A robotics integrator equips outdoor test yards where researchers try out mapping and path planning for planetary missions. It needs a six-wheeled planetary rover testbed that it can fit out for one customer's yard of sand, gravel and stones. All six wheels must drive and steer, so that the rover can turn on the spot and move sideways. Where spinning wheels would dig in, it must step its wheels forward and walk out. It runs in dry weather; the integrator makes side covers to suit the site.

The customer supplies four cameras (29 x 29 x 50 mm, C-mount), used in pairs 100 mm apart. One pair looks around from high up, the other watches the ground ahead. The customer's survey receiver has a 5/8-11 internal thread.

The maker is a small precision workshop with two fitters. It has no money for dies, moulds or casting patterns.

| Need | Target or limit |
|---|---|
| Volume | 1 a year |
| Cost, parts and labour | €150,000 |
| Mass without payload | 130 kg at most |
| Payload | 15 kg in the bay, 1 kg on the moving camera mount |
| Footprint, parked with wheels straight | 1.6 x 1.6 m at most |
| Height | 2.1 m at most |
| Slope, loaded | 20° |
| Speed on the flat | 5 m/min or more |
| Stone under any one wheel, all six still on the ground | 120 mm |
| Clearance under the body on level ground, any pose | 200 mm or more |
| Upper lenses above ground, any tilt | 1.5 m or more |
| Opening into the bay, each side | 550 x 350 mm or more |
| Supply and driving time on the flat | 24 V; 2.5 h a charge |
| Emergency stop | On the rover and by radio, to ISO 13850; cuts all drives |

---

**What the yard asks of each wheel**

At the limits the rover weighs 130 + 15 + 1 = 146 kg, or 1,432 N: 239 N a wheel. I take rolling resistance in sand as 0.15 of the load.

- A 20° slope needs 1,432 x (0.342 + 0.15 x 0.94) = 692 N, or 115 N a wheel. At 146 mm radius that is 16.8 N·m. This is the average: nose up, the tipping figures below put about 68% of the load on the two rear wheels, which then need 692 x 0.68 / 2 x 0.146 = 34 N·m each.
- A wheel stalled against a stone at its 45 N·m peak pushes with 45 / 0.146 = 308 N. This case sizes the legs and the suspension.

**Keeping six wheels down and the body high**

The body hangs on three pivots: one bogie along each side and one across the rear. Within their swing, three supports share the load on any ground.

| Choice | Taken | Alternative | Why it loses |
|---|---|---|---|
| Body support | Three bogies | Rocker-bogie with differential | The differential takes room in the bay or on the roof, where the receiver stands |
| Bogie | Beam with parallel upper links | Plain rocking beam | A 120 mm stone tilts a 540 mm beam by 12.8°; the legs lean with it and the contact moves 448 x sin 12.8° = 99 mm |
| Leg | Steering above the knee | Knee above the steering | A 30° stride would lean the steering axis by 30° |
| Tyre | Spun sheet | Milled from solid | A 272 x 138 mm billet weighs 22 kg, and there are six |
| Beam | Box tube on milled ends | Milled bar | A 30 x 40 bar has three times the tube's section, and the rear one is over a metre long |

The last two follow from the cost aim.

Side bogies swing ±25° and the rear one ±20°, onto nylon stops. The worst 120 mm stone, under a middle wheel, takes about 19° once the body's own tilt is counted.

The beams run at 448 mm, above the tyres. The lowest points under the body are screw ends at 313 mm. With every knee at 45° the body sinks 225 x (1 - cos 45°) = 66 mm, which leaves 247 mm. With only the rear knees at 45° ahead it also tips nose up by about 6°, which leaves about 235 mm under the chassis's rear end.

The rear beam's 30 x 40 x 3 tube is the longest. At its inner end a stalled wheel gives 308 x 0.577 = 178 N·m sideways and the weight 239 x 0.518 = 124 N·m downward. Together that is 52 + 30 = 82 MPa in 6061-T6; the thrust's twist of 308 x 0.448 = 138 N·m adds 23 MPa of shear.

**A leg that steers, then walks**

Steering turns ±90°: 42° serves to turn on the spot, 90° to move sideways. Below each steering axis a 225 mm lever carries the wheel. Swinging ±30° gives the rear wheels a 225 mm stride. The side knees meet their stops at 5° aft, so that the rover does not topple nose down, and swing from 45° ahead to 4° aft: 225 x (sin 45° + sin 4°) = 175 mm, which sets the rover's step. The thrust acts 371 mm below the knee, so the knee carries more than the wheel drive does.

| Joint | Need | Rated / peak | Motor and reduction |
|---|---|---|---|
| Wheel | 16.8 N·m on the slope, 34 at the rear | 24 / 45 N·m | 0.11 N·m, 4.5 x 120 |
| Knee | 115 x 0.371 = 43 N·m, 87 at the rear, where the brake must hold it; stalled wheel 114 | 52 / 120 N·m | 0.11 N·m, 6.6 x 160 |
| Steering | 239 x 0.8 x 0.068 = 13 N·m to scrub round | 22 / 45 N·m | 0.04 N·m, 6.6 x 120 |

Walking up 20° asks an estimated 90 to 110 N·m of a rear knee: above its rating, so only for short spells, and too near its peak for an estimate. The load through the stride has to be calculated, and the stride shortened if it passes 120 N·m; walking is still to be tested. A side knee that starts its stride 45° ahead needs 115 x 0.305 + 239 x 0.159 = 73 N·m there, above its rating too. The knee brake holds 0.14 x 6.6 x 160 = 148 N·m. A wheel stalled with its knee 45° ahead asks 308 x 0.305 + 239 x 0.159 = 132 N·m, so the controller must brake that knee. Nose up at 20° a rear wheel carries 1,432 x 0.94 x 0.68 / 2 = 458 N, which makes it 167 N·m, more than the brake holds: there the controller must also cap the wheel's torque at 35 N·m.

**Eighteen joints from one pattern**

Each of a leg's three joints is a cartridge: a stainless shaft in two tapered roller bearings, a lip seal, an absolute encoder, a strain-wave set and a flat gearmotor. Wheel and steering share bearings, seal, encoder and gear size, which cuts the variety to buy and set up. The knee is one size larger. Its housing comes in three forms, left, right and rear, alike but for the place of their stop ribs; a swapped one shows when the knee is zeroed against its stops.

A stalled wheel pushes 478 mm below the upper steering bearing. With the bearings' centres 37.5 mm apart the lower one sees 308 x 478 / 37.5 = 3.9 kN, against a static rating of 24 kN.

Three dowels beside eight screws locate each driven piece. Its holes are reamed 0.03 mm over. Dowel and hole positions can use 0.008 + 2 x 0.015 = 0.038 mm, so for any wheel to fit any shaft the hubs must be reamed 0.04 mm over. The knee plates need the same, and the levers, on 4 mm dowels, 0.05 mm.

**Body, mast and sensors**

A welded frame of 40 mm square tube carries the bogie posts. On it stands a body of 2 mm sheet and 25 mm angle, riveted, with a 3 mm floor. Each side has a 640 x 393 mm opening, and the skin is set back to seat a cover.

A 40 x 40 x 2 box tube forms the mast. Each camera pair sits 100 mm apart in one milled bench, so the mount itself has no joint that could shift. The upper pair rides on a bought pan-tilt head, and the receiver on a guyed pole with a 5/8-11 stud.

**Power, stop and the leads across the steering**

A 25.6 V, 40 Ah pack holds 1,024 Wh. Electronics at 5 A and twelve brake coils at 0.25 A take 205 W; driving on the flat adds about 60 W and the camera head 13 W. Using 80% of the charge gives 3 h.

The stop button and the radio's relay each break both channels of a safety relay, which drops two contactors in series. All drives lose power and the wheel and knee brakes close. The button stands on a yellow disc outside on the rear wall, 0.7 m up: inside a side opening, a closed cover would hide it. Its lead plugs into the switch box on the battery case; pulled out, it stops the drives too.

Two leads cross each steering joint in free loops: 450 mm long for the wheel (480 at the rear) and 210 mm for the knee. Slip rings would add six costly units for only ±90°.

**Pieces and how they are made**

One rover a year rules out dies and moulds, so shapes come from stock, spinning mandrels and drill jigs.

| Family | Material | Process and what it asks |
|---|---|---|
| Joint housings, hubs, motor plates | 6061-T6 | Turned; pads, ribs and holes made afterwards on the mill or in a jig |
| Joint shafts | Stainless 303 | Turned; hole circles milled |
| Leg blocks, levers, forks, posts, benches | 6061-T6 | Milled; rounded pocket corners |
| Leg and pivot pins | Stainless 420 | Turned |
| Bogie stops | PA6 | Milled from plate |
| Tyres, dishes | 5052-H32 | Spun, drilled; the tyre's mandrel must come apart to get out |
| Cleats, panels, battery and power cases | 5052-H32 | Laser-cut, deburred, edges rounded, folded where needed |
| Chassis and beam tubes | 6061-T6 | Sawn, drilled; chassis welded |
| Body angles, mast | 6063-T6 | Sawn, drilled |
| Keypad case | PA12 | Printed from powder |
| Circuit boards | FR4 | Made to order |
| Motors, gears, bearings, other electronics | Bought | None |

**Building it and getting back in**

Deburr every sheet and round its edges before it is riveted or painted: hands reach into the bay past them. Weld the chassis and build the cartridges on the bench. Rivet the cleats to the tyres, then join the cartridges into legs. Bolt the floor to the chassis, set in the equipment, and add walls, roof and mast. The bogies go on last, each by its post.

For service, a bogie comes off at its post and a wheel at eight screws. The equipment cases lift out once the pole, the roof lids and the roof's middle strip are off; the power case first moves aft, clear of the pan-tilt controller. The pole plate overlaps both roof lids, so they do not lift straight up while it is fitted.

**Check against the brief**

| Target | Verdict |
|---|---|
| 1 a year | Met: no dies, moulds or patterns |
| €150,000 | Not costed: quotes and hours are still to be added up; shared cartridges, spun tyres and stock sections serve it |
| 130 kg | To be tested: estimated at 100 to 115 kg |
| Payload 15 kg and 1 kg | Included in the drive loads; to be tested |
| 1.6 x 1.6 m | Met: parked with the levers upright, 1.37 m long and 1.45 m wide over the knee leads; with front and rear knees swung 45° apart it is 1.69 m long |
| 2.1 m high | Met: 1.85 m with the cameras tilted up |
| 20° slope | Driving takes the rear wheels above their 24 N·m rating, though within the peak: how long they bear it must be worked out before release; walking, grip and tipping to be tested |
| 5 m/min | Met: 42°/s gives 6.4 m/min |
| 120 mm stone | Met: 19° of 25° |
| 200 mm clearance | Met: about 235 mm at the lowest |
| Lenses at 1.5 m | Met: 1.68 m looking 60° down, 1.59 m with only the side knees bent 45° ahead as well |
| Opening | Met: 640 x 393 mm |
| 24 V, 2.5 h | 24 V met; 3 h estimated, to be tested |
| Emergency stop | ISO 13850 isn't shown until the chain's performance level, c at least, and its stop on a lost radio link are settled; button and radio both cut all drives, and the button stands outside on the rear wall, which no side cover reaches |

Open points:

- Only the controller limits steering with bent knees and guards against tipping on slopes over 20°. Nose down, the rear wheels lift at an estimated 26.5°, and 0.28° sooner for each degree that the side knees swing aft. At 45° aft that would be 26.5 - 45 x 0.28 = 13.9°, and a toppling rover can crush someone beside it. The stops end this swing at 5°, which leaves 26.5 - 5 x 0.28 - 20 = 5.1° in hand at 20° and costs the side wheels 50 mm of stride. A 120 mm stone under one rear wheel takes atan(60 / 810) = 4.2° of that, so the hazard remains: the centre of gravity must be found by weighing, and a tilt limit wired to the safety relay. The stops also keep walking wheels apart: a front wheel full aft and a middle wheel full ahead are 540 - 292 - 225 x (sin 45° + sin 5°) = 69 mm apart with the bogie level, and about 48 mm at its full swing.
- The knee lead bends to about three diameters at its grommet. Its 210 mm are rated for 76° of twist, but the steering turns 90°, a miss: the loop must grow to 90 / 360 = 0.25 m, and its bend to what the cable's maker allows for flexing, then be tested. Inspect it at each service.
- The battery and power case lids have no clearance over the side sheets. The 0.06 mm gap at the leg pins and 0.05 mm under the smaller gear rings may close within tolerance. The lids need a wider fold, and both gaps limits that keep them open.
- The encoder leads pass bare holes in the motor plates, and the driver boards are drawn without tracks or solder holes. The holes need rounded edges and the boards a layout.

design.py (build123d, millimetres) builds the pieces and their assembly, and ends with product, the parts list, where each made piece names the folder of its shop programs. Its other words: bodies: what moves as one, the first standing still; joins: how the copies of a body hold; joints: a tree, each at 0 in the pose drawn; stops: copies that meet at the end of a range; loops: pins that close a linkage; couples: gears, screws, belts and cables; rolls: how it runs on the floor; cables: drawn only; order: each copy with the way it comes from, and how far; show: about six seconds of the product at work; along: threaded on before the wire is fixed; carries: the load of its use; yearly: how many are made in a year; spec: the ratings, loads, sizes and flows of such a product; drives: what moves each axis; tools: tool points with their payload; tolerances: datums, sizes and fits that matter, by piece. Part 1 of 5:

FILE: design.py
"""Six-wheeled planetary rover testbed: three parallelogram bogies, six legs that steer, walk and drive, and a stereo mast."""
from collections import defaultdict, namedtuple
from functools import cache
from math import asin, atan2, cos, degrees, hypot, radians, sin, sqrt, tan

from build123d import *


# ---------------------------------------------------------------- chassis layout (x to the rear, y to the right)
AXLE_PITCH = 540
TRACK = 1200
WHEEL_R = 146                      # over the cleats
LEVER_L = 225
KNEE_Z = WHEEL_R + LEVER_L
PIVOT_Z = 448
LINK_RISE = 93                     # upper link above the beam
LINK_SHIFT = 12                    # its pins lie this much nearer the leg
PIN_OFFSET = 59                    # steering axis to leg pin
SIDE_PIVOT_X = -AXLE_PITCH / 2
SIDE_ARM = AXLE_PITCH / 2 - PIN_OFFSET
REAR_ARM = TRACK / 2 - PIN_OFFSET
SIDE_SWING, REAR_SWING = 25, 20
STEER_RANGE, KNEE_RANGE = 90, 45
# With 15 kg in the bay the rear wheels lift at 26.5 degrees nose down, 0.28 less for each degree that the side knees swing aft. Their stops end that swing at 5 degrees,
# which leaves 5 in hand on a slope of 20, and keeps the cleats of neighbouring wheels 48 apart at every bogie angle.
# The controller checks every move against two interlocks, read from the absolute encoders and the inertial unit.
# 1. Steering: a straight wheel clears the chassis at every knee and bogie angle; a steered one has its knee within 20 degrees.
# 2. Tipping: the rover keeps off slopes over 20 degrees.
SIDE_KNEE_AFT = 4                  # the side knees' range toward the rear; the stop lies 1 further

# ---------------------------------------------------------------- threads and fits
PITCH = {2.5: 0.45, 3: 0.5, 4: 0.7, 5: 0.8, 6: 1, 8: 1.25, 10: 1.5}
CLEAR = {3: 3.4, 4: 4.5, 5: 5.5, 6: 6.6, 8: 9}
COUNTERBORE = {3: 6, 4: 7.5, 5: 9.5, 6: 11}
CLINCH_HOLE = {3: 4.2, 4: 5.4, 6: 8.7}
PLUG_THREAD, PLUG_PITCH, PLUG_HOLE = 12, 1, 12.4    # panel thread of the M12 connectors
PANEL_THREAD, PANEL_PITCH, PANEL_HOLE = 22, 1.5, 22.5    # 22 mm panel mounting of the stop button and the main plugs
LEAD_IN = 0.5
SLIP, RUN, PRESS = 0.04, 0.06, 0.02     # play taken off the shaft; interference of a pressed bearing ring
DOWEL_POSITION = 0.015                  # position tolerance of the dowel holes between fork and post, in the drive neck and at the actuators' output faces
DOWEL_SLIP = 0.03                       # hub, knee plate, knee housing and lever are reamed so much over the ISO 2338 m6 dowels that are pressed into their mates
SOCKET, SOCKET_T, SOCKET_HOLES, SOCKET_BORE = 30, 2, 23.4, 16    # square flange of a miniature circular connector of the 38999 kind, shell 10
SOCKET_DEPTH = 8                        # its crimp insert, behind the flange

# ---------------------------------------------------------------- actuator cartridges, along z from the output face
Spindle = namedtuple("Spindle", "journal bearing_d bearing_w cup_w clip_d collar seal_d encoder_d bore pcd screw pin pin_l")
WaveSet = namedtuple("WaveSet", "ratio length ring_d ring_w ring_pcd cup_d boss_d boss_bore screws pcd pin_pcd hub_d")
# Two tapered roller bearings back to back (ISO 355), a DIN 471 circlip, a lip seal on the collar, and eight screws and three dowels in the output face
LIGHT = Spindle(journal=30, bearing_d=47, bearing_w=12, cup_w=9, clip_d=28.6, collar=35, seal_d=50, encoder_d=52, bore=16, pcd=24, screw=4, pin=3, pin_l=10)
HEAVY = Spindle(journal=35, bearing_d=55, bearing_w=14, cup_w=11.5, clip_d=33, collar=42, seal_d=56, encoder_d=58, bore=22, pcd=32, screw=5, pin=4, pin_l=16)
# Strain-wave component sets; the flexspline takes M5 screws and two diamond pins
SIZE_17 = WaveSet(ratio=120, length=33, ring_d=60, ring_w=6.5, ring_pcd=54, cup_d=43.6, boss_d=27.2, boss_bore=10, screws=6, pcd=19, pin_pcd=21.5, hub_d=18)
SIZE_20 = WaveSet(ratio=160, length=33.5, ring_d=70, ring_w=7.5, ring_pcd=62, cup_d=51.2, boss_d=32, boss_bore=16, screws=8, pcd=24, pin_pcd=27, hub_d=21)
SPLINE_PIN, SPLINE_PIN_SEAT = (3, 8), 5.5                # the splines' diamond pins, and how deep they are pressed
DIAMOND_LAND, DIAMOND_W = 1, 2.2                         # the diamond pin's two lands, and its head across the relief
DIAMOND_NECK = (2.6, 0.5)                                # the grinding undercut between its m6 shank and its g6 head
NOSE_Z, SEAL_W, FRONT_BEARING_Z = 4.5, 7, 12.5
SHIM_T, CLIP_T, CLIP_GROOVE = 0.5, 1.5, 1.6
ENCODER_GAP, ENCODER_W, PLATE_WEB = 4, 6, 4
Cartridge = namedtuple("Cartridge", "spindle gear shoulder rear_z encoder_z spline_z motor_z")


def stacked(spindle, gear, gap):
    """The heights in a cartridge whose bearing cups stand so far apart."""
    front = FRONT_BEARING_Z + spindle.bearing_w
    rear_z = front + gap + spindle.bearing_w
    spline_z = rear_z + ENCODER_GAP + ENCODER_W
    return Cartridge(spindle, gear, (front, front + gap), rear_z, rear_z + ENCODER_GAP, spline_z, spline_z + gear.length + PLATE_WEB)


STEERING, KNEE, WHEEL = stacked(LIGHT, SIZE_17, 25.5), stacked(HEAVY, SIZE_20, 4), stacked(LIGHT, SIZE_17, 4)
BARREL_D, FLANGE_D, FLANGE_PCD, FLANGE_T, PLATE_T = 58, 72, 66, 8, 7
PLATE_REGISTER = 1                                       # the circular spline stands so far out of the housing and centres the motor plate
MOTOR_PCD, MOTOR_PILOT, MOTOR_SHAFT_D, MOTOR_SHOULDER_D = 26, 16, 8, 10
KEY_W, KEY_L, KEY_SEAT, KEYWAY = 2, 10, 1.2, 1           # DIN 6885 A, and its depths in shaft and hub: 42 MPa on its flank at the knee's peak of 1.07 N m
GEARHEAD, DRIVE_MOTOR, STEERING_MOTOR, BRAKE, MOTOR_ENCODER = (32, 24), (42, 22), (32, 16), (32, 14), (24, 6)    # catalogue diameters and lengths
TERMINAL_R, TERMINAL_W = 23, 10                          # the motor's block of sockets lies between two ring screws
LEAD_D, LEAD_ANGLE, LEAD_BORE, LEAD_CLIP_Z = 1.8, 60, 3.5, 9    # the output encoder's lead and its way past the flexspline
PAD_X, PAD_W, PAD_TOP, PAD_SIDE = 32, 40, 84, 10.5       # the steering housing's pad for the leg bracket; its sides are milled square so far back

# ---------------------------------------------------------------- leg (-y is outward)
BLOCK_W, BLOCK_D, BLOCK_TOP, BLOCK_BOTTOM, BLOCK_CUT = 84, 76, 45, -40, 17
KNEE_PLATE_T, RECESS = 9, 3
STEER_Z = KNEE_Z + BLOCK_TOP + KNEE_PLATE_T - RECESS
STEER_STOP_AT, STEER_STOP_PIN = 25, (6, 16)              # two pins meet the housing's pad at 94 degrees either way
KNEE_STOP, KNEE_STOP_R, KNEE_STOP_PIN, KNEE_STOP_SEAT = 46, 38, (8, 20), 12    # a pin in the lever meets a rib of the knee housing
KNEE_BARREL_D, KNEE_FLANGE_T, KNEE_FLANGE_PCD, KNEE_PILOT = 64, 6, 74, 66
BOX_W, BOX_TOP, BOX_BOTTOM, BOX_D, BOX_FLANGE_T = 58, 39, -49, 36, 6
BOX_ROOM, BOX_NOTCH, BOX_NOTCH_W, BOX_SLOT_W, BOX_LEAD_Z, BOX_FACET = (-36, 32), 34, 16, 8, 10, 8
LEVER_Y, LEVER_T, LEVER_W, LEVER_WALL, LEVER_FLOOR, LEVER_HEAD_FLOOR = 86, 26, 48, 8, 5, 12
LEVER_HEAD_R, LEVER_FOOT_R, COVER_T, COVER_PLUG_Y = 32, 40, 2, -66
LEVER_HEAD_DROP = 6                                      # the head passes under the beam at full swing
WHEEL_SHAFT_Y = -44
SHIELD_D, SHIELD_T, SHIELD_GAP, SHIELD_PCD = 186, 2, 12, 87
HEAD_W, HEAD_L, HEAD_H, HEAD_BEVEL, HEAD_FOOT_T = 40, 72, 48, 6, 3
HEAD_ROOMS = ((36, (-31, 31), 40), (28, (-27, 31), 45.5))                      # width, ends and height of the motor's room and of its crown
HEAD_PLUG_Z, LEAD_PLUG_Z = 32, 22
BRACKET_T, CLEVIS_WEB, CLEVIS_W, CLEVIS_GAP, LUG_T, LUG_R = 10, 6, 48, 32.2, 5, 8.5
FLANK_L, FLANK_BOTTOM = 10, -13                          # the bracket's two flanks lie on the sides of the pad, above the steering's stop pins
RIB_T, RIB_FOOT, RIB_KNEE, RIB_TOP, RIB_LEAN = 10, 31, 70, 79, 8    # the lug's rib: heights where it leaves the plate, is deepest and has thinned to the lug; degrees that its front leans back

# ---------------------------------------------------------------- wheel, along z from its centre toward the rover
TYRE_R, TYRE_T, TYRE_FACE, TYRE_HOLE_R = 136, 2, -62, 107.5
TYRE_SHOULDER, TYRE_MOUTH_Z, TYRE_MOUTH_R = 56, 76, 97
RIM_D, RIM_BORE, RIM_T, RIM_PCD = 243, 218, 2, 227
DISH_D, DISH_T, DISH_CONE_R, DISH_FLOOR_R, DISH_FLOOR_Z = 235, 2, 108, 50, -29
HUB_D, HUB_END_D, HUB_END_Z, HUB_PCD = 78, 50, -50, 89
CLEATS, CLEAT_ROWS = 15, (-14, 11.5)                     # a row; degrees of latitude
CLEAT_FEET, CLEAT_RIVET_AT = ((-8.5, 1), (0, -1), (8.5, 1)), 4.5    # each foot's latitude and side; degrees from the web to its rivet
CLEAT_T, CLEAT_FOOT_W, CLEAT_TOE = 2.5, 16, 5

# ---------------------------------------------------------------- bogie (x along the beam, -y outward)
BEAM_W, BEAM_H, BEAM_WALL = 30, 40, 3
LINK_D, LINK_FLAT, LINK_SLOT, LINK_GAP = 15, 11, 18, LUG_T + 0.2
LEG_PIN_D, LINK_PIN_D, PIVOT_PIN_D, BUSH_D, LINK_BUSH_D = 16, 6, 15, 18, 8
BUSH_L, BUSH_FLANGE_D, BUSH_FLANGE_T, WIPER_CORD = 12, 24, 1, 1.5          # ISO 3547 flanged bush, and the O-ring round its flange that keeps grit out
BEAM_HUB_W, EYE_SHOULDER, HUB_TENON, EYE_TENON, BOND = 32, 14, 60, 40, 0.1    # solid hub and eyes, bonded into the beam's tubes
PIVOT_BEARING_D, PIVOT_BEARING_W, BALL_D, BALL_W = 26, 9, 22, 12           # ISO 12240-1 GE 15
FORK_W, FORK_GAP, CHEEK_R, BRIDGE_L, BRIDGE_Z, BRIDGE_TOP = 64, 44, 23, 66, 40, 62
FORK_PLAY, MOUTH = 0.1, 1                                                  # left by the bearings and spacers until the nut draws the cheeks in; lead-in of fork and clevis
ROTOR_BORE, ROTOR_D, ROTOR_T, STATOR_D, AIR_GAP, SHROUD_GAP = 29, 35, 2, 40, 0.8, 0.5    # the bogie's encoder
LUG_BASE_T = 6
LUG_SPIGOT_D, LUG_SPIGOT_L = 28, 3                                         # takes the links' pull from the lug into the fork
POST_W, POST_FOOT_W, POST_T, BOSS_D, BOSS_Z = 70, 76, 35, 56, 38
BOSS_PIN, BOSS_PIN_R, BOSS_PIN_SEAT = (8, 20), 16, 9.5                     # two dowels take the legs' moment from the fork into the post
SIDE_POST_Y, REAR_POST_Y = 92, 50                                          # the side posts stand inboard of the tyres
PAD_T, PAD_ENDS = 10, (20, 44)                                             # the pad's short and long end, from the middle of its post

# ---------------------------------------------------------------- body
FRONT_X, CORNER_X, REAR_X = -450, 296, 446
HALF_W, REAR_HALF_W = 395, 225
FLOOR_Z, EAVES_Z = 365, 951
SHEET, FLOOR_T, FLOOR_LIP = 2, 3, 25
ROOF_Z = EAVES_Z + SHEET
WINDOW_X, WINDOW_Z = (-394, 246), (533, 926)
REBATE = 6                                               # the skin stops short of the sill and the upright, and leaves a seat for the side cover
NOTCH_X, NOTCH_Z = (-377, -160), (395, 503)
REAR_NOTCH_Y, REAR_NOTCH_Z = (-160, -70), (395, 490)
FRONT_LAP, REAR_LAP = 47, 30
ANGLE = 25                                               # 25 x 25 x 2 frame angle
RIVET_PITCH = 68
ROOF_STRIP, ROOF_ROW = 66, 60
TUBE, TUBE_WALL, CROSS_HALF, SPINE_END = 40, 4, 516, 583
BRACE_Y, BRACE_ANGLE, BRACE_WALL = 280, 35, 2.5
SLANT = degrees(atan2(HALF_W - REAR_HALF_W, REAR_X - CORNER_X))

# ---------------------------------------------------------------- mast, cameras and pole
MAST, MAST_WALL, MAST_X, MAST_TOP_Z = 40, 2, -475, 1570
MAST_FOOT_Z, MAST_BOLT_Z, MAST_CABLE_Z = FLOOR_Z, (640, 900), 790
CAP_H, COLLAR_H, COLLAR_Z = 42, 50, (960, 1428)
TILT_Z, TILT_DOWN, PAN_LEFT, LOW_TILT = 1690, 20, 90, 33
TILT_PLATE, RISER_H = 60, 14
BASELINE, LENS_Z = 100, 32
BENCH_W, BENCH_H, BENCH_D, LEDGE_L, LEDGE_T = 140, 58, 45, 30, 6
BENCH_WEB, BENCH_AHEAD, LOW_ARM_TOP, LOW_BENCH_AT = 6, 28, 43, 42
CAMERA, CAMERA_L = 29, 50
POLE_X, POLE_D, POLE_L, POLE_PLATE, POLE_PLATE_T = 0, 19, 286, 196, 6
FOOT_H, FERRULE_H, GUY_RING_T = 22, 29, 2
RECEIVER_THREAD, RECEIVER_PITCH = 15.875, 25.4 / 11      # 5/8 inch, 11 threads to the inch
C_MOUNT, C_PITCH = 25.4, 25.4 / 32

# ---------------------------------------------------------------- equipment
DECK_Z = FLOOR_Z + FLOOR_T
CASE_L, CASE_W, CASE_H, CASE_WALL, CASE_BACK = 220, 51.5, 165, 2.4, 1.5    # catalogue enclosure for a 160 x 220 Eurocard
CASE_END_T, CASE_LID_T, CASE_LIFT = 2, 1.5, 6          # it stands on the feet of its end plates
CASE_X, CASE_Y, REAR_CASE = -215, 311, (356, -115)
BOARD_T, CARD_Y, CARD_L, CARD_H = 2, 14, 219.6, 159.6
BATTERY_X, BATTERY_W, BATTERY_L, BATTERY_H = 148, 200, 390, 228
SWITCH_W, SWITCH_H, SWITCH_D, SWITCH_WALL, SWITCH_AT = 130, 110, 48, 7, (132, 515)
POWER_X, POWER_W, POWER_L, POWER_H = -396, 58, 300, 181
COMPUTER_AT, COMPUTER_SIZE = (-79, -30), (92, 260, 204)
KEYPAD_W, KEYPAD_H, KEYPAD_D, KEYPAD_AT, KEYPAD_BASE_T, KEYPAD_BOARD_Z = 112, 162, 52, (98, 828), 3, 34
FAN, FAN_T, FAN_HOLES, FAN_Y, FAN_Z = 120, 25, 105, 132, 785
ISOLATOR_AT, NAME_PLATE_AT = (156, 465), (71, 486)
IMU_AT, RADIO_AT = (155, -10), (362, 110)

UP, DOWN, LEFT, RIGHT, AHEAD, BACK = (0, 0, 1), (0, 0, -1), (0, -1, 0), (0, 1, 0), (-1, 0, 0), (1, 0, 0)
BOTH = (-1, 1)
ON_BASE = (Align.CENTER, Align.CENTER, Align.MIN)


# ================================================================ modelling aids
def at(point, way=UP):
    """A place whose z axis points the given way: out of a hole, or from a screw's tip to its head."""
    return Plane(point, z_dir=way).location


def ring(count, pcd, z, way=UP, phase=0):
    turns = [radians(phase + 360 * k / count) for k in range(count)]
    return [at((pcd / 2 * cos(a), pcd / 2 * sin(a), z), way) for a in turns]


def corners(x, y, z, way=UP):
    return [at((i * x, j * y, z), way) for i in BOTH for j in BOTH]


def sunk(places, depth):
    return [place * Pos(0, 0, -depth) for place in places]


def from_behind(places, thickness):
    return [place * Pos(0, 0, -thickness) * Rot(180, 0, 0) for place in places]


def within(frame, places):
    return [frame * place for place in places]


def holes(places, d, depth):
    with Locations(*places):
        Hole(d / 2, depth)


def tapped(places, d, depth):
    """Blind thread, its core drilled two pitches deeper."""
    holes(places, d, depth)
    holes(places, d - PITCH[d], depth + 2 * PITCH[d])


def reamed(places, d, depth):
    """Blind dowel hole, its pilot drilled 1 deeper."""
    holes(places, d, depth)
    holes(places, round(d, 1) - 0.2, depth + 1)


def slip_hole(d):
    """The stock oversize reamer for a piece that slips over its mate's dowels."""
    return round(d + DOWEL_SLIP, 2)


def counterbored(places, d, depth, head_depth):
    holes(places, CLEAR[d], depth)
    holes(places, COUNTERBORE[d], head_depth)


def countersunk(places, d, depth):
    with Locations(*places):
        CounterSinkHole(CLEAR[d] / 2, 1.12 * d, depth, 90)


def seat(places, d, depth):
    """A bore with its lead-in chamfer."""
    with Locations(*places):
        Hole(d / 2, depth)
        Cone(d / 2, d / 2 + LEAD_IN, LEAD_IN, align=(Align.CENTER, Align.CENTER, Align.MAX), mode=Mode.SUBTRACT)


def chamfered(points):
    """Corners (r, z) of a turned section; a third number is a chamfer there."""
    out = []
    for before, here, after in zip(points[-1:] + points[:-1], points, points[1:] + points[:1]):
        for other in (before, after) if len(here) > 2 else ():
            share = here[2] / hypot(other[0] - here[0], other[1] - here[1])
            out.append(tuple(round(here[i] + (other[i] - here[i]) * share, 4) for i in (0, 1)))
        if len(here) == 2:
            out.append(here)
    return out


def shape(points, plane=Plane.XY):
    """A sketch of straight lines; a third number rounds that corner."""
    area = sum(a[0] * b[1] - a[1] * b[0] for a, b in zip(points, points[1:] + points[:1]))
    with BuildSketch(plane) as sketch:
        Polygon(*[p[:2] for p in (points if area > 0 else points[::-1])], align=None)
        for x, y, radius in (p for p in points if len(p) > 2):
            fillet(sketch.vertices().sort_by_distance((x, y, 0))[0], radius)
    return sketch.sketch


def section(points):
    return shape(chamfered(points), Plane.XZ)


def strip(points, t, radius, plane=Plane.XY):
    """The section of a bent sheet: one face runs through the points, the metal lies to their left."""
    ways = [(Vector(*b) - Vector(*a)).normalized() for a, b in zip(points, points[1:])]
    near, far = [], []
    for point, a, b in zip(points, ways[:1] + ways, ways + ways[-1:]):
        off = Vector(*point) + Vector(-a.Y - b.Y, a.X + b.X) * (t / (1 + a.dot(b)))
        turn = a.cross(b).Z
        radii = [(), ()] if abs(turn) < 1e-6 else [(radius + t,), (radius,)] if turn > 0 else [(radius,), (radius + t,)]
        near.append((*point, *radii[0]))
        far.append((off.X, off.Y, *radii[1]))
    return shape(near + far[::-1], plane)


def window(plane, across, heights, radius):
    with BuildSketch(plane) as sketch:
        with Locations((sum(across) / 2, sum(heights) / 2)):
            RectangleRounded(across[1] - across[0], heights[1] - heights[0], radius)
    return sketch.sketch


def annulus(bore, outside, z0, z1):
    return [(bore / 2, z0), (outside / 2, z0), (outside / 2, z1), (bore / 2, z1)]


def turned(points):
    with BuildPart() as part:
        revolve(section(points), Axis.Z)
    return part.part


# ================================================================ standard parts
@cache
def make_cap_screw(d, length):
    head, key = {3: (5.5, 2.5), 4: (7, 3), 5: (8.5, 4), 6: (10, 5), 8: (13, 6)}[d]
    with BuildPart() as part:
        revolve(section([(0, -length), (d / 2, -length, 0.12 * d), (d / 2, 0), (head / 2, 0), (head / 2, d, 0.1 * d), (0, d)]), Axis.Z)
        with BuildSketch(Plane.XY.offset(d)):
            RegularPolygon(key / 2, 6, major_radius=False)
        extrude(amount=-0.55 * d, mode=Mode.SUBTRACT)
    return part.part


@cache
def make_button_screw(d, length):
    head, key = {3: (5.7, 2), 4: (7.6, 2.5), 6: (10.5, 4)}[d]
    with BuildPart() as part:
        revolve(section([(0, -length), (d / 2, -length, 0.12 * d), (d / 2, 0), (head / 2, 0), (head / 2, 0.1 * d), (0.4 * head, 0.35 * d), (0.22 * head, 0.55 * d), (0, 0.55 * d)]), Axis.Z)
        with BuildSketch(Plane.XY.offset(0.55 * d)):
            RegularPolygon(key / 2, 6, major_radius=False)
        extrude(amount=-0.33 * d, mode=Mode.SUBTRACT)
    return part.part


@cache
def make_countersunk_screw(d, length):
    with BuildPart() as part:
        revolve(section([(0, -length), (d / 2, -length, 0.1 * d), (d / 2, -0.62 * d), (1.12 * d, 0), (0, 0)]), Axis.Z)
        with BuildSketch():
            RegularPolygon(0.31 * d, 6, major_radius=False)
        extrude(amount=-0.38 * d, mode=Mode.SUBTRACT)
    return part.part


@cache
def make_set_screw(d, length):
    with BuildPart() as part:
        revolve(section([(0, -length), (d / 2, -length, 0.15 * d), (d / 2, 0), (0, 0)]), Axis.Z)
        with BuildSketch():
            RegularPolygon(d / 4, 6, major_radius=False)
        extrude(amount=-0.4 * d, mode=Mode.SUBTRACT)
    return part.part


@cache
def make_tapping_screw(d, length):
    with BuildPart() as part:
        revolve(section([(0, -length), (d / 2, 1 - length), (d / 2, 0), (2.8, 0), (2.8, 2.2, 0.8), (0, 2.2)]), Axis.Z)
        with Locations((0, 0, 2.2)):
            Box(3, 0.7, 2, mode=Mode.SUBTRACT)
            Box(0.7, 3, 2, mode=Mode.SUBTRACT)
    return part.part


@cache
def make_rivet(d, grip):
    head = [(0.875 * d, 0), (0.6 * d, 0.45 * d), (0, 0.6 * d)]
    return turned([(r, -grip - z) for r, z in head[::-1]] + [(d / 2, -grip), (d / 2, 0)] + head)


@cache
def make_nut(d, flats, height, collar=0):
    with BuildPart() as part:
        with BuildSketch():
            RegularPolygon(flats / 2, 6, major_radius=False)
        extrude(amount=height)
        if collar:
            Cylinder(0.47 * flats, height + collar, align=ON_BASE)
        Hole(d / 2)
    return part.part


@cache
def make_clinch_nut(d):
    body, height = {3: (6.3, 1.5), 4: (7.9, 2), 6: (11, 4)}[d]
    return turned([(d / 2, -0.9), (CLINCH_HOLE[d] / 2, -0.9), (CLINCH_HOLE[d] / 2, 0), (body / 2, 0), (body / 2, height), (d / 2, height)])


@cache
def make_ring(bore, outside, width):
    """Washers, plain bushes and bearing rings."""
    return turned(annulus(bore, outside, 0, width))


@cache
def make_insert(d, length):
    return turned(annulus(d, d + 1, -length, 0))


@cache
def make_e_clip(groove, outside, thickness):
    with BuildPart() as part:
        with BuildSketch():
            Circle(outside / 2)
            Circle(groove / 2, mode=Mode.SUBTRACT)
            Polygon((0, -0.4 * groove), (outside, -0.5 * groove), (outside, 0.5 * groove), (0, 0.4 * groove), align=None, mode=Mode.SUBTRACT)
        extrude(amount=thickness)
    return part.part


@cache
def make_dowel(d, length):
    lead = min(LEAD_IN, d / 10)
    return turned([(0, 0), (d / 2, 0, lead), (d / 2, length, lead), (0, length)])


@cache
def make_diamond_pin():
    """A round shank, and a head that is relieved along x and bears along y."""
    d, length = SPLINE_PIN
    side = [(DIAMOND_LAND / 2, -d / 2), (DIAMOND_W / 2, 0), (DIAMOND_LAND / 2, d / 2)]
    with BuildPart() as part:
        add(make_dowel(d, length))
        revolve(section(annulus(DIAMOND_NECK[0], 2 * d, SPLINE_PIN_SEAT - DIAMOND_NECK[1], SPLINE_PIN_SEAT)), Axis.Z, mode=Mode.SUBTRACT)
        with BuildSketch(Plane.XY.offset(SPLINE_PIN_SEAT)):
            Circle(d)
            Polygon(*side, *[(-x, -y) for x, y in side], align=None, mode=Mode.SUBTRACT)
        extrude(amount=length - SPLINE_PIN_SEAT, mode=Mode.SUBTRACT)
    return part.part


@cache
def make_circlip(groove):
    """DIN 471, as it sits in its groove."""
    with BuildPart() as part:
        with BuildSketch():
            with Locations((-0.7, 0)):
                Circle(groove / 2 + 2.8)
            with Locations((groove / 2 + 2, 0)):
                RectangleRounded(5, 11, 1.5)
            Circle(groove / 2, mode=Mode.SUBTRACT)
            Rectangle(groove, 2, align=(Align.MIN, Align.CENTER), mode=Mode.SUBTRACT)
            with Locations(*[(groove / 2 + 2, 3.2 * j) for j in BOTH]):
                Circle(1, mode=Mode.SUBTRACT)
        extrude(amount=CLIP_T)
    return part.part


def ball_section(diameter, width):
    with BuildSketch(Plane.XZ) as sketch:
        Circle(diameter / 2)
        Rectangle(diameter, width, align=(Align.MIN, Align.CENTER), mode=Mode.INTERSECT)
    return sketch.sketch


@cache
def make_pivot_ball():
    with BuildPart() as part:
        revolve(ball_section(BALL_D, BALL_W), Axis.Z)
        Hole(PIVOT_PIN_D / 2)
    return part.part


@cache
def make_pivot_race():
    r, half = PIVOT_BEARING_D / 2, PIVOT_BEARING_W / 2
    with BuildPart() as part:
        revolve(section([(0, -half), (r, -half, 0.3), (r, half, 0.3), (0, half)]), Axis.Z)
        revolve(ball_section(BALL_D + RUN, BALL_W), Axis.Z, mode=Mode.SUBTRACT)
    return part.part


def raceway(spindle, z):
    """Radius of a tapered bearing's outer track, so far from the cone's back face."""
    return spindle.bearing_d / 2 - 1 - z / 5


@cache
def make_bearing_cone(spindle):
    """The inner ring with its rollers and cage."""
    bore, w = spindle.journal / 2, spindle.bearing_w
    return turned([(bore, 0, 0.3), (bore + 4.5, 0), (bore + 4.5, 2), (raceway(spindle, 2) - 0.02, 2), (raceway(spindle, w - 1) - 0.02, w - 1), (bore + 3, w - 1), (bore + 3, w), (bore, w, 0.3)])


@cache
def make_bearing_cup(spindle):
    r, w, face = spindle.bearing_d / 2, spindle.bearing_w, spindle.bearing_w - spindle.cup_w
    return turned([(raceway(spindle, face), face), (r, face, 0.3), (r, w, 0.3), (raceway(spindle, w), w)])


@cache
def make_grommet(bore, hole, wall):
    """Flange on one side; on the other a lip for sheet, or a small barb for a thick wall."""
    lip = hole / 2 + 1.5
    barb = lip if wall <= SHEET else hole / 2 + 0.5
    return turned([(bore / 2, -wall - 1.5), (barb - 0.7, -wall - 1.5), (barb, -wall), (hole / 2, -wall), (hole / 2, 0), (lip, 0), (lip, 2, 1), (bore / 2, 2)])


@cache
def make_o_ring(bore, cord):
    with BuildPart() as part:
        Torus((bore + cord) / 2, cord / 2)
    return part.part


PLUG_L, PLUG_STUB, MAIN_PLUG_L, MAIN_STUB = 28, 5, 42, 12
SHELL_D, CASE_PLUG_L, ELBOW_RISE = 21, 40, 14
ELBOW, LEAD_ELBOW = (24, 13), (18, 8)      # reach and tail of the angled plugs
SOCKET_SCREWS = corners(SOCKET_HOLES / 2, SOCKET_HOLES / 2, 0)


def socket_holes(places, screw_d, depth):
    """The panel cut-out of a flanged socket."""
    holes(places, SOCKET_BORE, depth)
    holes([screw for place in places for screw in within(place, SOCKET_SCREWS)], screw_d, depth)


@cache
def make_straight_plug():
    """Coded M12 plug (IEC 61076-2) on its panel socket."""
    r = PLUG_THREAD / 2
    return turned([(0, -PLUG_STUB), (r, -PLUG_STUB), (r, 0), (8.5, 0), (8.5, 3), (7, 3), (7, 6), (8.5, 6), (8.5, 15), (7, 16), (7, 23), (5.5, PLUG_L), (0, PLUG_L)])


@cache
def make_service_socket():
    """M12 panel socket under its screw cap."""
    r = PLUG_THREAD / 2
    return turned([(0, -PLUG_STUB), (r, -PLUG_STUB), (r, 0), (10, 0), (10, 3, 0.5), (7, 3), (7, 8), (8.5, 8), (8.5, 17, 1), (3, 17), (3, 20), (0, 20)])


@cache
def make_main_plug():
    """The battery's keyed round plug on its panel socket."""
    r = PANEL_THREAD / 2
    return turned([(0, -MAIN_STUB), (r, -MAIN_STUB), (r, 0), (14, 0), (14, 3), (11, 3), (11, 7), (13, 7), (13, 21), (11, 23), (11, 34), (7.5, MAIN_PLUG_L), (0, MAIN_PLUG_L)])


def flanged_plug(shell):
    """Keyed round plug on its socket, which four screws hold and clock from outside."""
    with BuildPart() as part:
        with BuildSketch():
            RectangleRounded(SOCKET, SOCKET, 3)
        extrude(amount=SOCKET_T)
        revolve(section([(0, -SOCKET_DEPTH), (SOCKET_BORE / 2 - 0.15, -SOCKET_DEPTH, 0.3), (SOCKET_BORE / 2 - 0.15, 4), (SHELL_D / 2, 4, 0.5), *shell]), Axis.Z)
        holes(sunk(SOCKET_SCREWS, -SOCKET_T), 3.3, SOCKET_T)
    return part.part


@cache
def make_case_plug():
    return flanged_plug([(SHELL_D / 2, 18, 0.5), (8.5, 18), (8.5, 30), (6, CASE_PLUG_L), (0, CASE_PLUG_L)])


@cache
def make_elbow_plug(reach, tail):
    """The same with an angled shell; the cable leaves along +x."""
    with BuildPart() as part:
        add(flanged_plug([(SHELL_D / 2, ELBOW_RISE + 8, 1), (0, ELBOW_RISE + 8)]))
        with BuildSketch(Plane.YZ):
            with Locations((0, ELBOW_RISE)):
                Circle(tail / 2)
        extrude(amount=reach)
    return part.part


# ================================================================ actuator cartridges
def output_screws(spindle, z, way):
    return ring(8, spindle.pcd, z, way, 22.5)


def output_pins(spindle, z, way):
    """Three dowels between the screws, unevenly spaced, so that the driven piece goes on in one position only."""
    gaps = ring(8, spindle.pcd, z, way, 90)
    return [gaps[0], gaps[3], gaps[5]]


def flange_screws(z, way):
    return ring(8, FLANGE_PCD, z, way, 22.5)


def head_threads(z):
    """Twelve, so that the head sits alike on a housing that is turned to any side."""
    return ring(12, FLANGE_PCD, z, UP, 15)


def head_screws(z):
    return [place for place in head_threads(z) if abs(place.position.X) > HEAD_W / 2]


def spline_screws(gear, z):
    return ring(gear.screws, gear.pcd, z)


def spline_pins(gear, z):
    return ring(2, gear.pin_pcd, z, UP, 180 / gear.screws)


def ring_holes(gear, z):
    """The circular spline's screws, and the spare hole on their circle that the output encoder's lead takes."""
    if gear == SIZE_17:
        return ring(12, gear.ring_pcd, z, UP, 15), ring(1, gear.ring_pcd, z, UP, LEAD_ANGLE)
    places = ring(16, gear.ring_pcd, z, UP, -90)
    return places[1:], places[:1]


def ring_pin(z, way):
    """Clocks the size 17 circular spline under its motor plate, opposite the lead."""
    return ring(1, SIZE_17.ring_pcd, z, way, LEAD_ANGLE + 180)


def motor_screws(z):
    return ring(3, MOTOR_PCD, z, DOWN, 30)


def plate_z(unit):
    """The housing's face for the motor plate."""
    return unit.motor_z - PLATE_WEB - PLATE_REGISTER


def bearing_bore(unit):
    """From the encoder's shoulder down to the nose: two cup seats with their shoulders, and the seal's seat."""
    spindle, (front, rear) = unit.spindle, unit.shoulder
    cup, land, seal_top = (spindle.bearing_d - PRESS) / 2, spindle.bearing_d / 2 - 2, NOSE_Z + SEAL_W
    return [(spindle.encoder_d / 2, unit.encoder_z), (cup, unit.encoder_z, LEAD_IN), (cup, rear), (land, rear), (land, front), (cup, front), (cup, seal_top, 0.3),
            (spindle.seal_d / 2, seal_top), (spindle.seal_d / 2, NOSE_Z, LEAD_IN)]


def gear_housing(unit):
    """Flange and inside of a housing for the size 17 set; the circular spline is laid on a shoulder, and the bore flares toward it for the encoder's lead."""
    top, r = plate_z(unit), unit.spindle.encoder_d / 2
    step = top - unit.gear.ring_w + PLATE_REGISTER - 0.05
    return [(BARREL_D / 2, top - FLANGE_T), (FLANGE_D / 2, top - FLANGE_T, LEAD_IN), (FLANGE_D / 2, top, LEAD_IN),
            (unit.gear.ring_d / 2, top, LEAD_IN), (unit.gear.ring_d / 2, step), (r + 1.5, step), (r, step - 8)] + bearing_bore(unit)


def clip_seat(unit):
    top = unit.rear_z + SHIM_T + CLIP_T
    return top - CLIP_GROOVE, top


def shaft_section(unit):
    """The front cone is pressed against the collar (m6); the rear one slides on (g6) and is set by the shim."""
    spindle, top, (low, high) = unit.spindle, unit.spline_z, clip_seat(unit)
    collar, tight, easy, spigot = (spindle.collar - SLIP) / 2, (spindle.journal + PRESS) / 2, spindle.journal / 2 - 0.01, (unit.gear.boss_bore - SLIP) / 2
    return [(spindle.bore / 2, 0, LEAD_IN), (collar, 0, LEAD_IN), (collar, FRONT_BEARING_Z, 0.3), (tight, FRONT_BEARING_Z), (tight, unit.shoulder[0]), (easy, unit.shoulder[0] + 2),
            (easy, low), (spindle.clip_d / 2, low), (spindle.clip_d / 2, high), (easy, high), (easy, top, LEAD_IN),
            (spigot, top), (spigot, top + 2.5, LEAD_IN), (0, top + 2.5), (0, top - 16), (spindle.bore / 2, top - 16)]


BLOCK_FACE_Z = LEVER_Y + RECESS - BLOCK_D / 2            # where the knee housing's flange bears on the knee block
DRIVE_HOUSING = [(27, NOSE_Z), (BARREL_D / 2, NOSE_Z + 5)] + gear_housing(WHEEL)
STEERING_HOUSING = [(BARREL_D / 2, NOSE_Z)] + gear_housing(STEERING)

KNEE_SPIGOT = [(BLOCK_W / 2, BLOCK_FACE_Z, LEAD_IN), ((KNEE_PILOT - RUN) / 2, BLOCK_FACE_Z), ((KNEE_PILOT - RUN) / 2, KNEE.spline_z, LEAD_IN),
               (HEAVY.encoder_d / 2, KNEE.spline_z, LEAD_IN)] + bearing_bore(KNEE)
KNEE_HOUSING = [(KNEE_BARREL_D / 2, NOSE_Z), (KNEE_BARREL_D / 2, BLOCK_FACE_Z - KNEE_FLANGE_T), (BLOCK_W / 2, BLOCK_FACE_Z - KNEE_FLANGE_T)] + KNEE_SPIGOT
MOTOR_SEAT = PLATE_REGISTER + PLATE_WEB
MOTOR_PLATE = [(MOTOR_PILOT / 2, PLATE_REGISTER), (SIZE_17.ring_d / 2, PLATE_REGISTER), (SIZE_17.ring_d / 2, 0, 0.3), (FLANGE_D / 2, 0, LEAD_IN), (FLANGE_D / 2, PLATE_T, LEAD_IN),
               (GEARHEAD[0] / 2 + 0.3, PLATE_T, 0.3), (GEARHEAD[0] / 2 + 0.3, MOTOR_SEAT), (MOTOR_PILOT / 2, MOTOR_SEAT, LEAD_IN)]
KNEE_MOTOR_PLATE = [(MOTOR_PILOT / 2, 0, 0.3), ((SIZE_20.ring_d - SLIP) / 2, 0, LEAD_IN), ((SIZE_20.ring_d - SLIP) / 2, PLATE_WEB, 0.3), (MOTOR_PILOT / 2, PLATE_WEB, LEAD_IN)]


def knee_flange_screws(z):
    return ring(6, KNEE_FLANGE_PCD, z, DOWN)


def knee_flange_pin(z):
    return ring(1, KNEE_FLANGE_PCD, z, DOWN, 90)


@cache
def make_drive_housing():
    with BuildPart() as part:
        revolve(section(DRIVE_HOUSING), Axis.Z)
        holes(flange_screws(plate_z(WHEEL), UP), CLEAR[3], FLANGE_T)
    return part.part


PAD_SCREWS = [[at((PAD_X, j * y, z), BACK) for j in BOTH] for y, z in ((9.5, 29), (15, 60))]    # the lower and the upper pair, clear of the bearing seats
PAD_PIN = [at((PAD_X, 0, 46), BACK)]
FLANK_SCREWS = [at((PAD_X - FLANK_L / 2, j * CLEVIS_W / 2, z), (0, j, 0)) for j in BOTH for z in (20, 46, 72)]
FLANK_T, PAD_FIT = (CLEVIS_W - PAD_W) / 2, PAD_W - SLIP


@cache
def make_steering_housing():
    with BuildPart() as part:
        revolve(section(STEERING_HOUSING), Axis.Z)
        with BuildSketch(Plane.XY.offset(NOSE_Z)) as pad:
            Circle(BARREL_D / 2)
            Rectangle(PAD_X, PAD_W, align=(Align.MIN, Align.CENTER))
            fillet([v for v in pad.vertices() if v.X < PAD_X - 1 and abs(v.Y) > 1], 12)
            with Locations(*[(PAD_X, j * (PAD_FIT / 2 + 2)) for j in BOTH]):
                Rectangle(2 * PAD_SIDE, 4, mode=Mode.SUBTRACT)
            chamfer(pad.vertices().group_by(Axis.X)[-1], LEAD_IN)
            Circle(BARREL_D / 2 - 1, mode=Mode.SUBTRACT)
        extrude(amount=PAD_TOP - NOSE_Z)
        holes(head_threads(plate_z(STEERING)), 3, FLANGE_T)
        tapped(sum(PAD_SCREWS, []), 5, 9.5)
        tapped(sunk(FLANK_SCREWS, (CLEVIS_W - PAD_FIT) / 2), 4, 7.5)
        reamed(PAD_PIN, 6, 6)
    return part.part


def knee_housing(*stops):
    """Carries the knee's bearings; the lever's stop pin swings between its two ribs, and meets them at these angles."""
    flange, face = BLOCK_FACE_Z - KNEE_FLANGE_T, KNEE_STOP_PIN[0] / 2
    with BuildPart() as part:
        revolve(section(KNEE_HOUSING), Axis.Z)
        with BuildSketch(Plane.XY.offset(NOSE_Z)) as ribs:
            with Locations(*[Rot(0, 0, stop) * Pos(i * (face + 3), -KNEE_STOP_R) for i, stop in zip(BOTH, stops)]):
                Rectangle(6, 20)
            Circle(BLOCK_W / 2 - 0.5, mode=Mode.INTERSECT)
            Circle(KNEE_BARREL_D / 2)
            fillet([v for v in ribs.vertices() if hypot(v.X, v.Y) < KNEE_STOP_R and v.Y < -1], 5.5)
            Circle(KNEE_BARREL_D / 2 - 1, mode=Mode.SUBTRACT)
        extrude(amount=flange - NOSE_Z)
        holes(knee_flange_screws(flange), CLEAR[4], KNEE_FLANGE_T)
        holes(knee_flange_pin(flange), slip_hole(3), KNEE_FLANGE_T)
    return part.part


@cache
def make_knee_housing():
    return knee_housing(-KNEE_STOP, KNEE_STOP)


@cache
def make_left_knee_housing():
    return knee_housing(-KNEE_STOP, SIDE_KNEE_AFT + 1)


@cache
def make_right_knee_housing():
    return knee_housing(-SIDE_KNEE_AFT - 1, KNEE_STOP)


def output_shaft(unit):
    spindle = unit.spindle
    with BuildPart() as part:
        revolve(section(shaft_section(unit)), Axis.Z)
        tapped(output_screws(spindle, 0, DOWN), spindle.screw, 8.5 if spindle == HEAVY else 10.5)
        reamed(output_pins(spindle, 0, DOWN), spindle.pin, spindle.pin_l / 2)
        tapped(spline_screws(unit.gear, unit.spline_z), 5, 10.5)
        reamed(spline_pins(unit.gear, unit.spline_z), SPLINE_PIN[0], SPLINE_PIN_SEAT)
    return part.part


@cache
def make_output_shaft():
    return output_shaft(STEERING)


@cache
def make_knee_shaft():
    return output_shaft(KNEE)


@cache
def make_wheel_shaft():
    return output_shaft(WHEEL)


def motor_plate(flange):
    screws, lead = ring_holes(SIZE_17, PLATE_T)
    with BuildPart() as part:
        revolve(section(MOTOR_PLATE), Axis.Z)
        holes(flange, CLEAR[3], PLATE_T)
        counterbored(screws, 3, PLATE_T, 3.2)
        countersunk(motor_screws(PLATE_REGISTER), 3, PLATE_WEB)
        holes(lead, LEAD_BORE, PLATE_T)
        holes(ring_pin(PLATE_T, UP), 3, PLATE_T)
    return part.part


@cache
def make_motor_plate():
    return motor_plate(flange_screws(PLATE_T, UP))


@cache
def make_steering_plate():
    return motor_plate(head_screws(PLATE_T))


@cache
def make_knee_motor_plate():
    screws, lead = ring_holes(SIZE_20, PLATE_WEB)
    with BuildPart() as part:
        revolve(section(KNEE_MOTOR_PLATE), Axis.Z)
        holes(screws + lead, LEAD_BORE, PLATE_WEB)
        countersunk(motor_screws(0), 3, PLATE_WEB)
    return part.part


@cache
def make_lip_seal(spindle):
    """As fitted: its free lip is 1 smaller and its rubber rim 0.3 larger."""
    lip, rim = (spindle.collar - SLIP) / 2, spindle.seal_d / 2
    return turned([(lip + 1, 0), (rim, 0, 0.3), (rim, SEAL_W), (rim - 1.5, SEAL_W), (rim - 1.5, 1.5), (lip + 1.8, 1.5), (lip + 1.8, 6), (lip, 6), (lip, 5)])


@cache
def make_encoder_stator(spindle):
    return turned(annulus(spindle.journal + 8.4, spindle.encoder_d - SLIP, 0, ENCODER_W))


@cache
def make_encoder_rotor(spindle):
    r, w = spindle.journal / 2, ENCODER_W
    return turned([(r + 0.01, 0), (r + 1.7, 0), (r + 1.7, 1), (r + 4.1, 1), (r + 4.1, w - 1), (r + 1.7, w - 1), (r + 1.7, w), (r + 0.01, w)])


@cache
def make_flexspline(gear):
    """Like the other two parts of the set, it has its origin on the face that bears on the shaft."""
    bore, boss, r, teeth, top = gear.boss_bore / 2, gear.boss_d / 2, gear.cup_d / 2, gear.length - gear.ring_w, gear.length - 0.3
    with BuildPart() as part:
        revolve(section([(bore, 0), (boss, 0), (boss, 2.4), (r, 2.4, 0.6), (r, teeth), (r + 0.2, teeth), (r + 0.2, top), (r - 0.5, top), (r - 0.5, 3, 0.4), (bore, 3)]), Axis.Z)
        holes(spline_screws(gear, 3), CLEAR[5], 3)
        holes(spline_pins(gear, 3), 3.02, 3)
    return part.part


@cache
def make_circular_spline(gear):
    """Size 17 is tapped and is drawn up to its motor plate; size 20 is bolted through into the knee block."""
    bore, r, low, (screws, lead) = gear.cup_d / 2 + 0.25, gear.ring_d / 2 - 0.01, gear.length - gear.ring_w, ring_holes(gear, gear.length)
    with BuildPart() as part:
        revolve(section([(bore, low), (r, low, 0.3), (r, gear.length, 0.3), (bore, gear.length)]), Axis.Z)
        holes(screws, 3 if gear == SIZE_17 else LEAD_BORE, gear.ring_w)
        holes(lead, LEAD_BORE, gear.ring_w)
        if gear == SIZE_17:
            holes(ring_pin(gear.length, UP), 3.02, gear.ring_w)
    return part.part


@cache
def make_lead_clip():
    """Stuck to the bore beside the flexspline, it holds the encoder's lead against the wall: 2.3 from the cup, and itself 1.5."""
    wall, half = LIGHT.encoder_d / 2 - 0.02, LEAD_D / 2 + 0.05
    with BuildPart() as part:
        with BuildSketch():
            Circle(wall)
            Circle(wall - 2.7, mode=Mode.SUBTRACT)
            Rectangle(wall + 1, 10, align=(Align.MIN, Align.CENTER), mode=Mode.INTERSECT)
            with Locations((wall, 0)):
                SlotCenterToCenter(2, 2 * half, mode=Mode.SUBTRACT)
        extrude(amount=8)
    return part.part


WAVE_L, WAVE_HUB_L = 14.5, 13      # from the motor plate to the end of the wave generator's hub, and that hub's length
# From the gearhead's face: the shoulder that the hub bears on, the hub's end, and the shaft's, which stops short of it so that the end screw clamps the hub.
WAVE_END = -PLATE_WEB - WAVE_L
WAVE_SEAT, SHAFT_END = WAVE_END + WAVE_HUB_L, WAVE_END + 0.2
SHAFT_KEY = Plane((MOTOR_SHAFT_D / 2 - KEY_SEAT, 0, WAVE_END + WAVE_HUB_L / 2), x_dir=UP, z_dir=BACK).location
SHAFT_THREAD = [at((0, 0, SHAFT_END), DOWN)]


@cache
def make_wave_generator(gear):
    z, r, bore = gear.length - WAVE_L + 8, gear.cup_d / 2 - 0.55, MOTOR_SHAFT_D / 2
    low, high = z - 8, z - 8 + WAVE_HUB_L
    with BuildPart() as part:
        revolve(section([(bore, low), (gear.hub_d / 2, low), (gear.hub_d / 2, z + 1), (r - 6, z + 1), (r - 6, z), (r, z, 0.3), (r, z + 6, 0.3), (r - 6, z + 6), (r - 6, high), (bore, high, 0.3)]), Axis.Z)
        with Locations((0, 0, low)):
            Box(bore + KEYWAY, KEY_W + 0.01, WAVE_HUB_L, align=(Align.MIN, Align.CENTER, Align.MIN), mode=Mode.SUBTRACT)
    return part.part


@cache
def make_shaft_key():
    with BuildPart() as part:
        with BuildSketch():
            SlotOverall(KEY_L, KEY_W)
        extrude(amount=KEY_W)
    return part.part


STEERING_TERMINAL = (15, 22)      # from the gearhead's face; it hangs below the head's socket


@cache
def make_gearmotor(motor):
    """A one-stage planetary gearhead with a flat brushless motor behind it; without a brake, the gearhead carries the sockets for the leads."""
    bore, pilot, r, neck, end = MOTOR_SHOULDER_D / 2 + 0.03, MOTOR_PILOT / 2 - 0.01, GEARHEAD[0] / 2, GEARHEAD[1], GEARHEAD[1] + motor[1]
    with BuildPart() as part:
        revolve(section([(bore, -2), (pilot, -2), (pilot, 0), (r, 0, 0.3), (r, neck - 1), (r - 1, neck - 1), (r - 1, neck), (motor[0] / 2, neck), (motor[0] / 2, end, 0.5), (0, end), (0, 10), (bore, 10)]), Axis.Z)
        holes(motor_screws(0), 3, 7)
        if motor == STEERING_MOTOR:
            with Locations((0, TERMINAL_R, STEERING_TERMINAL[0])):
                Box(TERMINAL_W, 9, STEERING_TERMINAL[1] - STEERING_TERMINAL[0], align=(Align.CENTER, Align.MAX, Align.MIN))
    return part.part


@cache
def make_gearmotor_shaft():
    r, shoulder = MOTOR_SHAFT_D / 2 - 0.005, MOTOR_SHOULDER_D / 2
    with BuildPart() as part:
        revolve(section([(0, SHAFT_END), (r, SHAFT_END, 0.3), (r, WAVE_SEAT), (shoulder, WAVE_SEAT), (shoulder, 9.95), (0, 9.95)]), Axis.Z)
        with BuildSketch(Plane(SHAFT_KEY)):
            SlotOverall(KEY_L, KEY_W)
        extrude(amount=KEY_W, mode=Mode.SUBTRACT)
        holes(SHAFT_THREAD, 3, 9)
    return part.part


BRAKE_PLUG = (8, 10)      # how far the knee lead's plug stands out of the brake's block, and its height


@cache
def make_brake(side):
    """Spring-applied brake, with the block of keyed sockets that gathers the actuator's leads. The knee's block points down, and is drawn with its lead's plug in."""
    r, length = BRAKE[0] / 2, BRAKE[1]
    with BuildPart() as part:
        revolve(section([(0, 0), (r, 0), (r, 3), (r - 2, 3), (r - 2, 5), (r, 5), (r, length), (0, length)]), Axis.Z)
        with Locations((0, side * (TERMINAL_R - 5), length / 2)):
            Box(TERMINAL_W, 10, length)
        if side < 0:
            with Locations((0, -TERMINAL_R - BRAKE_PLUG[0] / 2, length / 2)):
                Box(TERMINAL_W - 1, *BRAKE_PLUG)
    return part.part


@cache
def make_motor_encoder():
    d, length = MOTOR_ENCODER
    return turned([(0, 0), (d / 2, 0), (d / 2, length, 1), (0, length)])


# ================================================================ leg
PLATE_SCREWS = corners(34, 28, KNEE_PLATE_T)
STEER_STOPS = corners(STEER_STOP_AT, STEER_STOP_AT, KNEE_PLATE_T)    # the two holes that lie away from the beam take the pins
BOX_SCREWS = [at((i * 38, y, BOX_FLANGE_T)) for i in BOTH for y in (30, 10, -10)]
COVER_SCREWS = [at((i * x, y, LEVER_T)) for i in BOTH for x, y in ((26.5, -LEVER_HEAD_DROP), (20, -95), (20, -165), (25, -LEVER_L - 25))]
NECK_SCREWS, NECK_SCREW_SEAT, NECK_PILOT = within(Pos(0, -LEVER_L), flange_screws(LEVER_T, UP)), 13, 56
NECK_PINS = ring(2, FLANGE_PCD, 0)    # between those screws
BLOCK_OUTLINE = [(-BLOCK_W / 2, BLOCK_TOP), (-BLOCK_W / 2, BLOCK_BOTTOM + BLOCK_CUT), (BLOCK_CUT - BLOCK_W / 2, BLOCK_BOTTOM),
                 (BLOCK_W / 2 - BLOCK_CUT, BLOCK_BOTTOM), (BLOCK_W / 2, BLOCK_BOTTOM + BLOCK_CUT), (BLOCK_W / 2, BLOCK_TOP)]
BOX_INLET, KNEE_LEAD_D = Plane((0, BOX_NOTCH, BOX_LEAD_Z), x_dir=DOWN, z_dir=RIGHT).location, 5
BLOCK_SHOULDER = KNEE.spline_z + SIZE_20.length - SIZE_20.ring_w - LEVER_Y - RECESS    # where the circular spline bears
BLOCK_WEB, BLOCK_BORE, BLOCK_POCKET = 13, 54, (76, 40, 7)


@cache
def make_knee_plate():
    with BuildPart() as part:
        with BuildSketch():
            RectangleRounded(BLOCK_W, BLOCK_D, 4)
        extrude(amount=KNEE_PLATE_T)
        seat([at((0, 0, KNEE_PLATE_T))], LIGHT.collar, RECESS)
        holes(output_screws(LIGHT, 0, DOWN), CLEAR[4], KNEE_PLATE_T)
        holes(output_pins(LIGHT, 0, DOWN), slip_hole(LIGHT.pin), KNEE_PLATE_T)
        holes(STEER_STOPS, STEER_STOP_PIN[0], KNEE_PLATE_T)
        counterbored(PLATE_SCREWS, 5, KNEE_PLATE_T, 4)
    return part.part


@cache
def make_knee_block():
    """The housing of the knee's gear: z is the knee axis, outward; y is up. The pocket in its top takes the heads of the steering's output screws."""
    with BuildPart() as part:
        extrude(shape(BLOCK_OUTLINE), BLOCK_D / 2, both=True)
        seat([at((0, 0, BLOCK_D / 2))], SIZE_20.ring_d, BLOCK_D / 2 - BLOCK_SHOULDER)
        seat([at((0, 0, -BLOCK_D / 2), DOWN)], KNEE_PILOT, BLOCK_D / 2 + BLOCK_SHOULDER - BLOCK_WEB)
        holes([at((0, 0, BLOCK_SHOULDER))], BLOCK_BORE, BLOCK_WEB)
        screws, lead = ring_holes(SIZE_20, BLOCK_SHOULDER)
        tapped(screws, 3, 9.5)
        holes(lead, LEAD_BORE, BLOCK_WEB)
        tapped(knee_flange_screws(-BLOCK_D / 2), 4, 9.5)
        reamed(knee_flange_pin(-BLOCK_D / 2), 3, 5)
        tapped(sunk(BOX_SCREWS, BOX_FLANGE_T - BLOCK_D / 2), 3, 7.5)
        tapped([at((p.position.X, BLOCK_TOP, p.position.Y), RIGHT) for p in PLATE_SCREWS], 5, 10.5)
        with BuildSketch(Plane.XZ.offset(-BLOCK_TOP)):
            RectangleRounded(*BLOCK_POCKET[:2], 11)
        extrude(amount=BLOCK_POCKET[2], mode=Mode.SUBTRACT)
    return part.part


def lead_slot(width, plane=Plane.XY):
    """Round about the knee's lead, and open along x as far as the knee block."""
    with BuildSketch(plane) as sketch:
        Circle(width / 2)
        Rectangle(BOX_LEAD_Z, width, align=(Align.MIN, Align.CENTER))
    return sketch.sketch


@cache
def make_knee_box():
    """The lead's slot is open toward the flange, so the box goes on over a lead that is already plugged in. The notch leaves it room to bend under the leg bracket."""
    with BuildPart() as part:
        with BuildSketch() as plan_view:
            with Locations((0, (BOX_TOP + BOX_BOTTOM) / 2)):
                RectangleRounded(BOX_W, BOX_TOP - BOX_BOTTOM, 5)
        extrude(amount=BOX_D)
        chamfer(part.edges().group_by(Axis.Z)[-1], 2)
        with Locations(*[Pos(i * BOX_W / 2, BOX_TOP, BOX_D) * Rot(0, 0, -i * 45) * Rot(45, 0, 0) for i in BOTH]):
            Box(4 * BOX_FACET, BOX_FACET * sqrt(2), BOX_FACET * sqrt(2), mode=Mode.SUBTRACT)
        with BuildSketch() as flange:
            add([shape(BLOCK_OUTLINE), plan_view.sketch])
            fillet([v for v in flange.vertices() if abs(v.X) < BOX_W / 2 + 1 and BLOCK_BOTTOM < v.Y < 0], 8)
        extrude(amount=BOX_FLANGE_T)
        extrude(window(Plane.XY, (3 - BOX_W / 2, BOX_W / 2 - 3), BOX_ROOM, 8), BOX_D - 2, mode=Mode.SUBTRACT)
        extrude(lead_slot(BOX_NOTCH_W, Plane(BOX_INLET)), BLOCK_TOP - BOX_NOTCH, mode=Mode.SUBTRACT)
        extrude(lead_slot(BOX_SLOT_W, Plane(BOX_INLET)), BOX_ROOM[1] - BOX_NOTCH, mode=Mode.SUBTRACT)
        holes(BOX_SCREWS, CLEAR[3], BOX_FLANGE_T)
    return part.part


@cache
def make_lead_grommet():
    """It fills the slot, and is slit from its bore to the flat that the knee block closes."""
    wall, lip = BOX_NOTCH - BOX_ROOM[1], 1.5
    with BuildPart() as part:
        extrude(lead_slot(BOX_SLOT_W), -wall)
        for z in (0, -wall - lip):
            extrude(lead_slot(BOX_SLOT_W + 2 * lip, Plane.XY.offset(z)), lip)
        Hole(KNEE_LEAD_D / 2)
        Box(BOX_LEAD_Z, 0.2, 4 * wall, align=(Align.MIN, Align.CENTER, Align.CENTER), mode=Mode.SUBTRACT)
    return part.part


def lever_outline():
    with BuildSketch() as sketch:
        with Locations((0, -LEVER_HEAD_DROP)):
            Circle(LEVER_HEAD_R)
        with Locations((0, -LEVER_L)):
            Circle(LEVER_FOOT_R)
        with Locations((0, -LEVER_L / 2)):
            Rectangle(LEVER_W, LEVER_L)
        fillet([v for v in sketch.vertices() if abs(abs(v.X) - LEVER_W / 2) < 0.01], 20)
    return sketch.sketch


CHANNEL, THROAT_W, THROAT_R = (45 - LEVER_L, -KNEE_STOP_R - 9), 15, 1.5      # the channel's ends; its throat passes between two of the neck's screws
COVER_PLUG = at((0, COVER_PLUG_Y, COVER_T))


@cache
def make_lever():
    """z is the knee axis, inward; the wheel hangs at -y. The channel carries the wheel drive's cable."""
    with BuildPart() as part:
        extrude(lever_outline(), LEVER_T)
        with BuildSketch(Plane.XY.offset(LEVER_FLOOR)) as channel:
            add(window(Plane.XY, (LEVER_WALL - LEVER_W / 2, LEVER_W / 2 - LEVER_WALL), CHANNEL, 6.5))
            with Locations((0, -LEVER_L)):
                Circle(NECK_PILOT / 2 + 1)
                Rectangle(THROAT_W, LEVER_L / 2, align=(Align.CENTER, Align.MIN))
            fillet([v for v in channel.vertices() if abs(abs(v.X) - THROAT_W / 2) < 0.01], THROAT_R)
        extrude(amount=LEVER_T, mode=Mode.SUBTRACT)
        holes([at((0, 0, LEVER_T))], HEAVY.pcd + 11, LEVER_T - LEVER_HEAD_FLOOR)
        seat([at((0, 0, 0), DOWN)], HEAVY.collar, RECESS)
        holes(output_screws(HEAVY, LEVER_HEAD_FLOOR, UP), CLEAR[HEAVY.screw], LEVER_HEAD_FLOOR)
        holes(output_pins(HEAVY, LEVER_HEAD_FLOOR, UP), slip_hole(HEAVY.pin), LEVER_HEAD_FLOOR)
        reamed([at((0, -KNEE_STOP_R, 0), DOWN)], KNEE_STOP_PIN[0], KNEE_STOP_SEAT)
        seat([at((0, -LEVER_L, 0), DOWN)], NECK_PILOT, LEVER_FLOOR)
        counterbored(NECK_SCREWS, 3, LEVER_T, NECK_SCREW_SEAT)
        reamed(within(Pos(0, -LEVER_L), from_behind(NECK_PINS, 0)), slip_hole(3), 5.5)
        tapped(COVER_SCREWS, 3, 7.5)
    return part.part
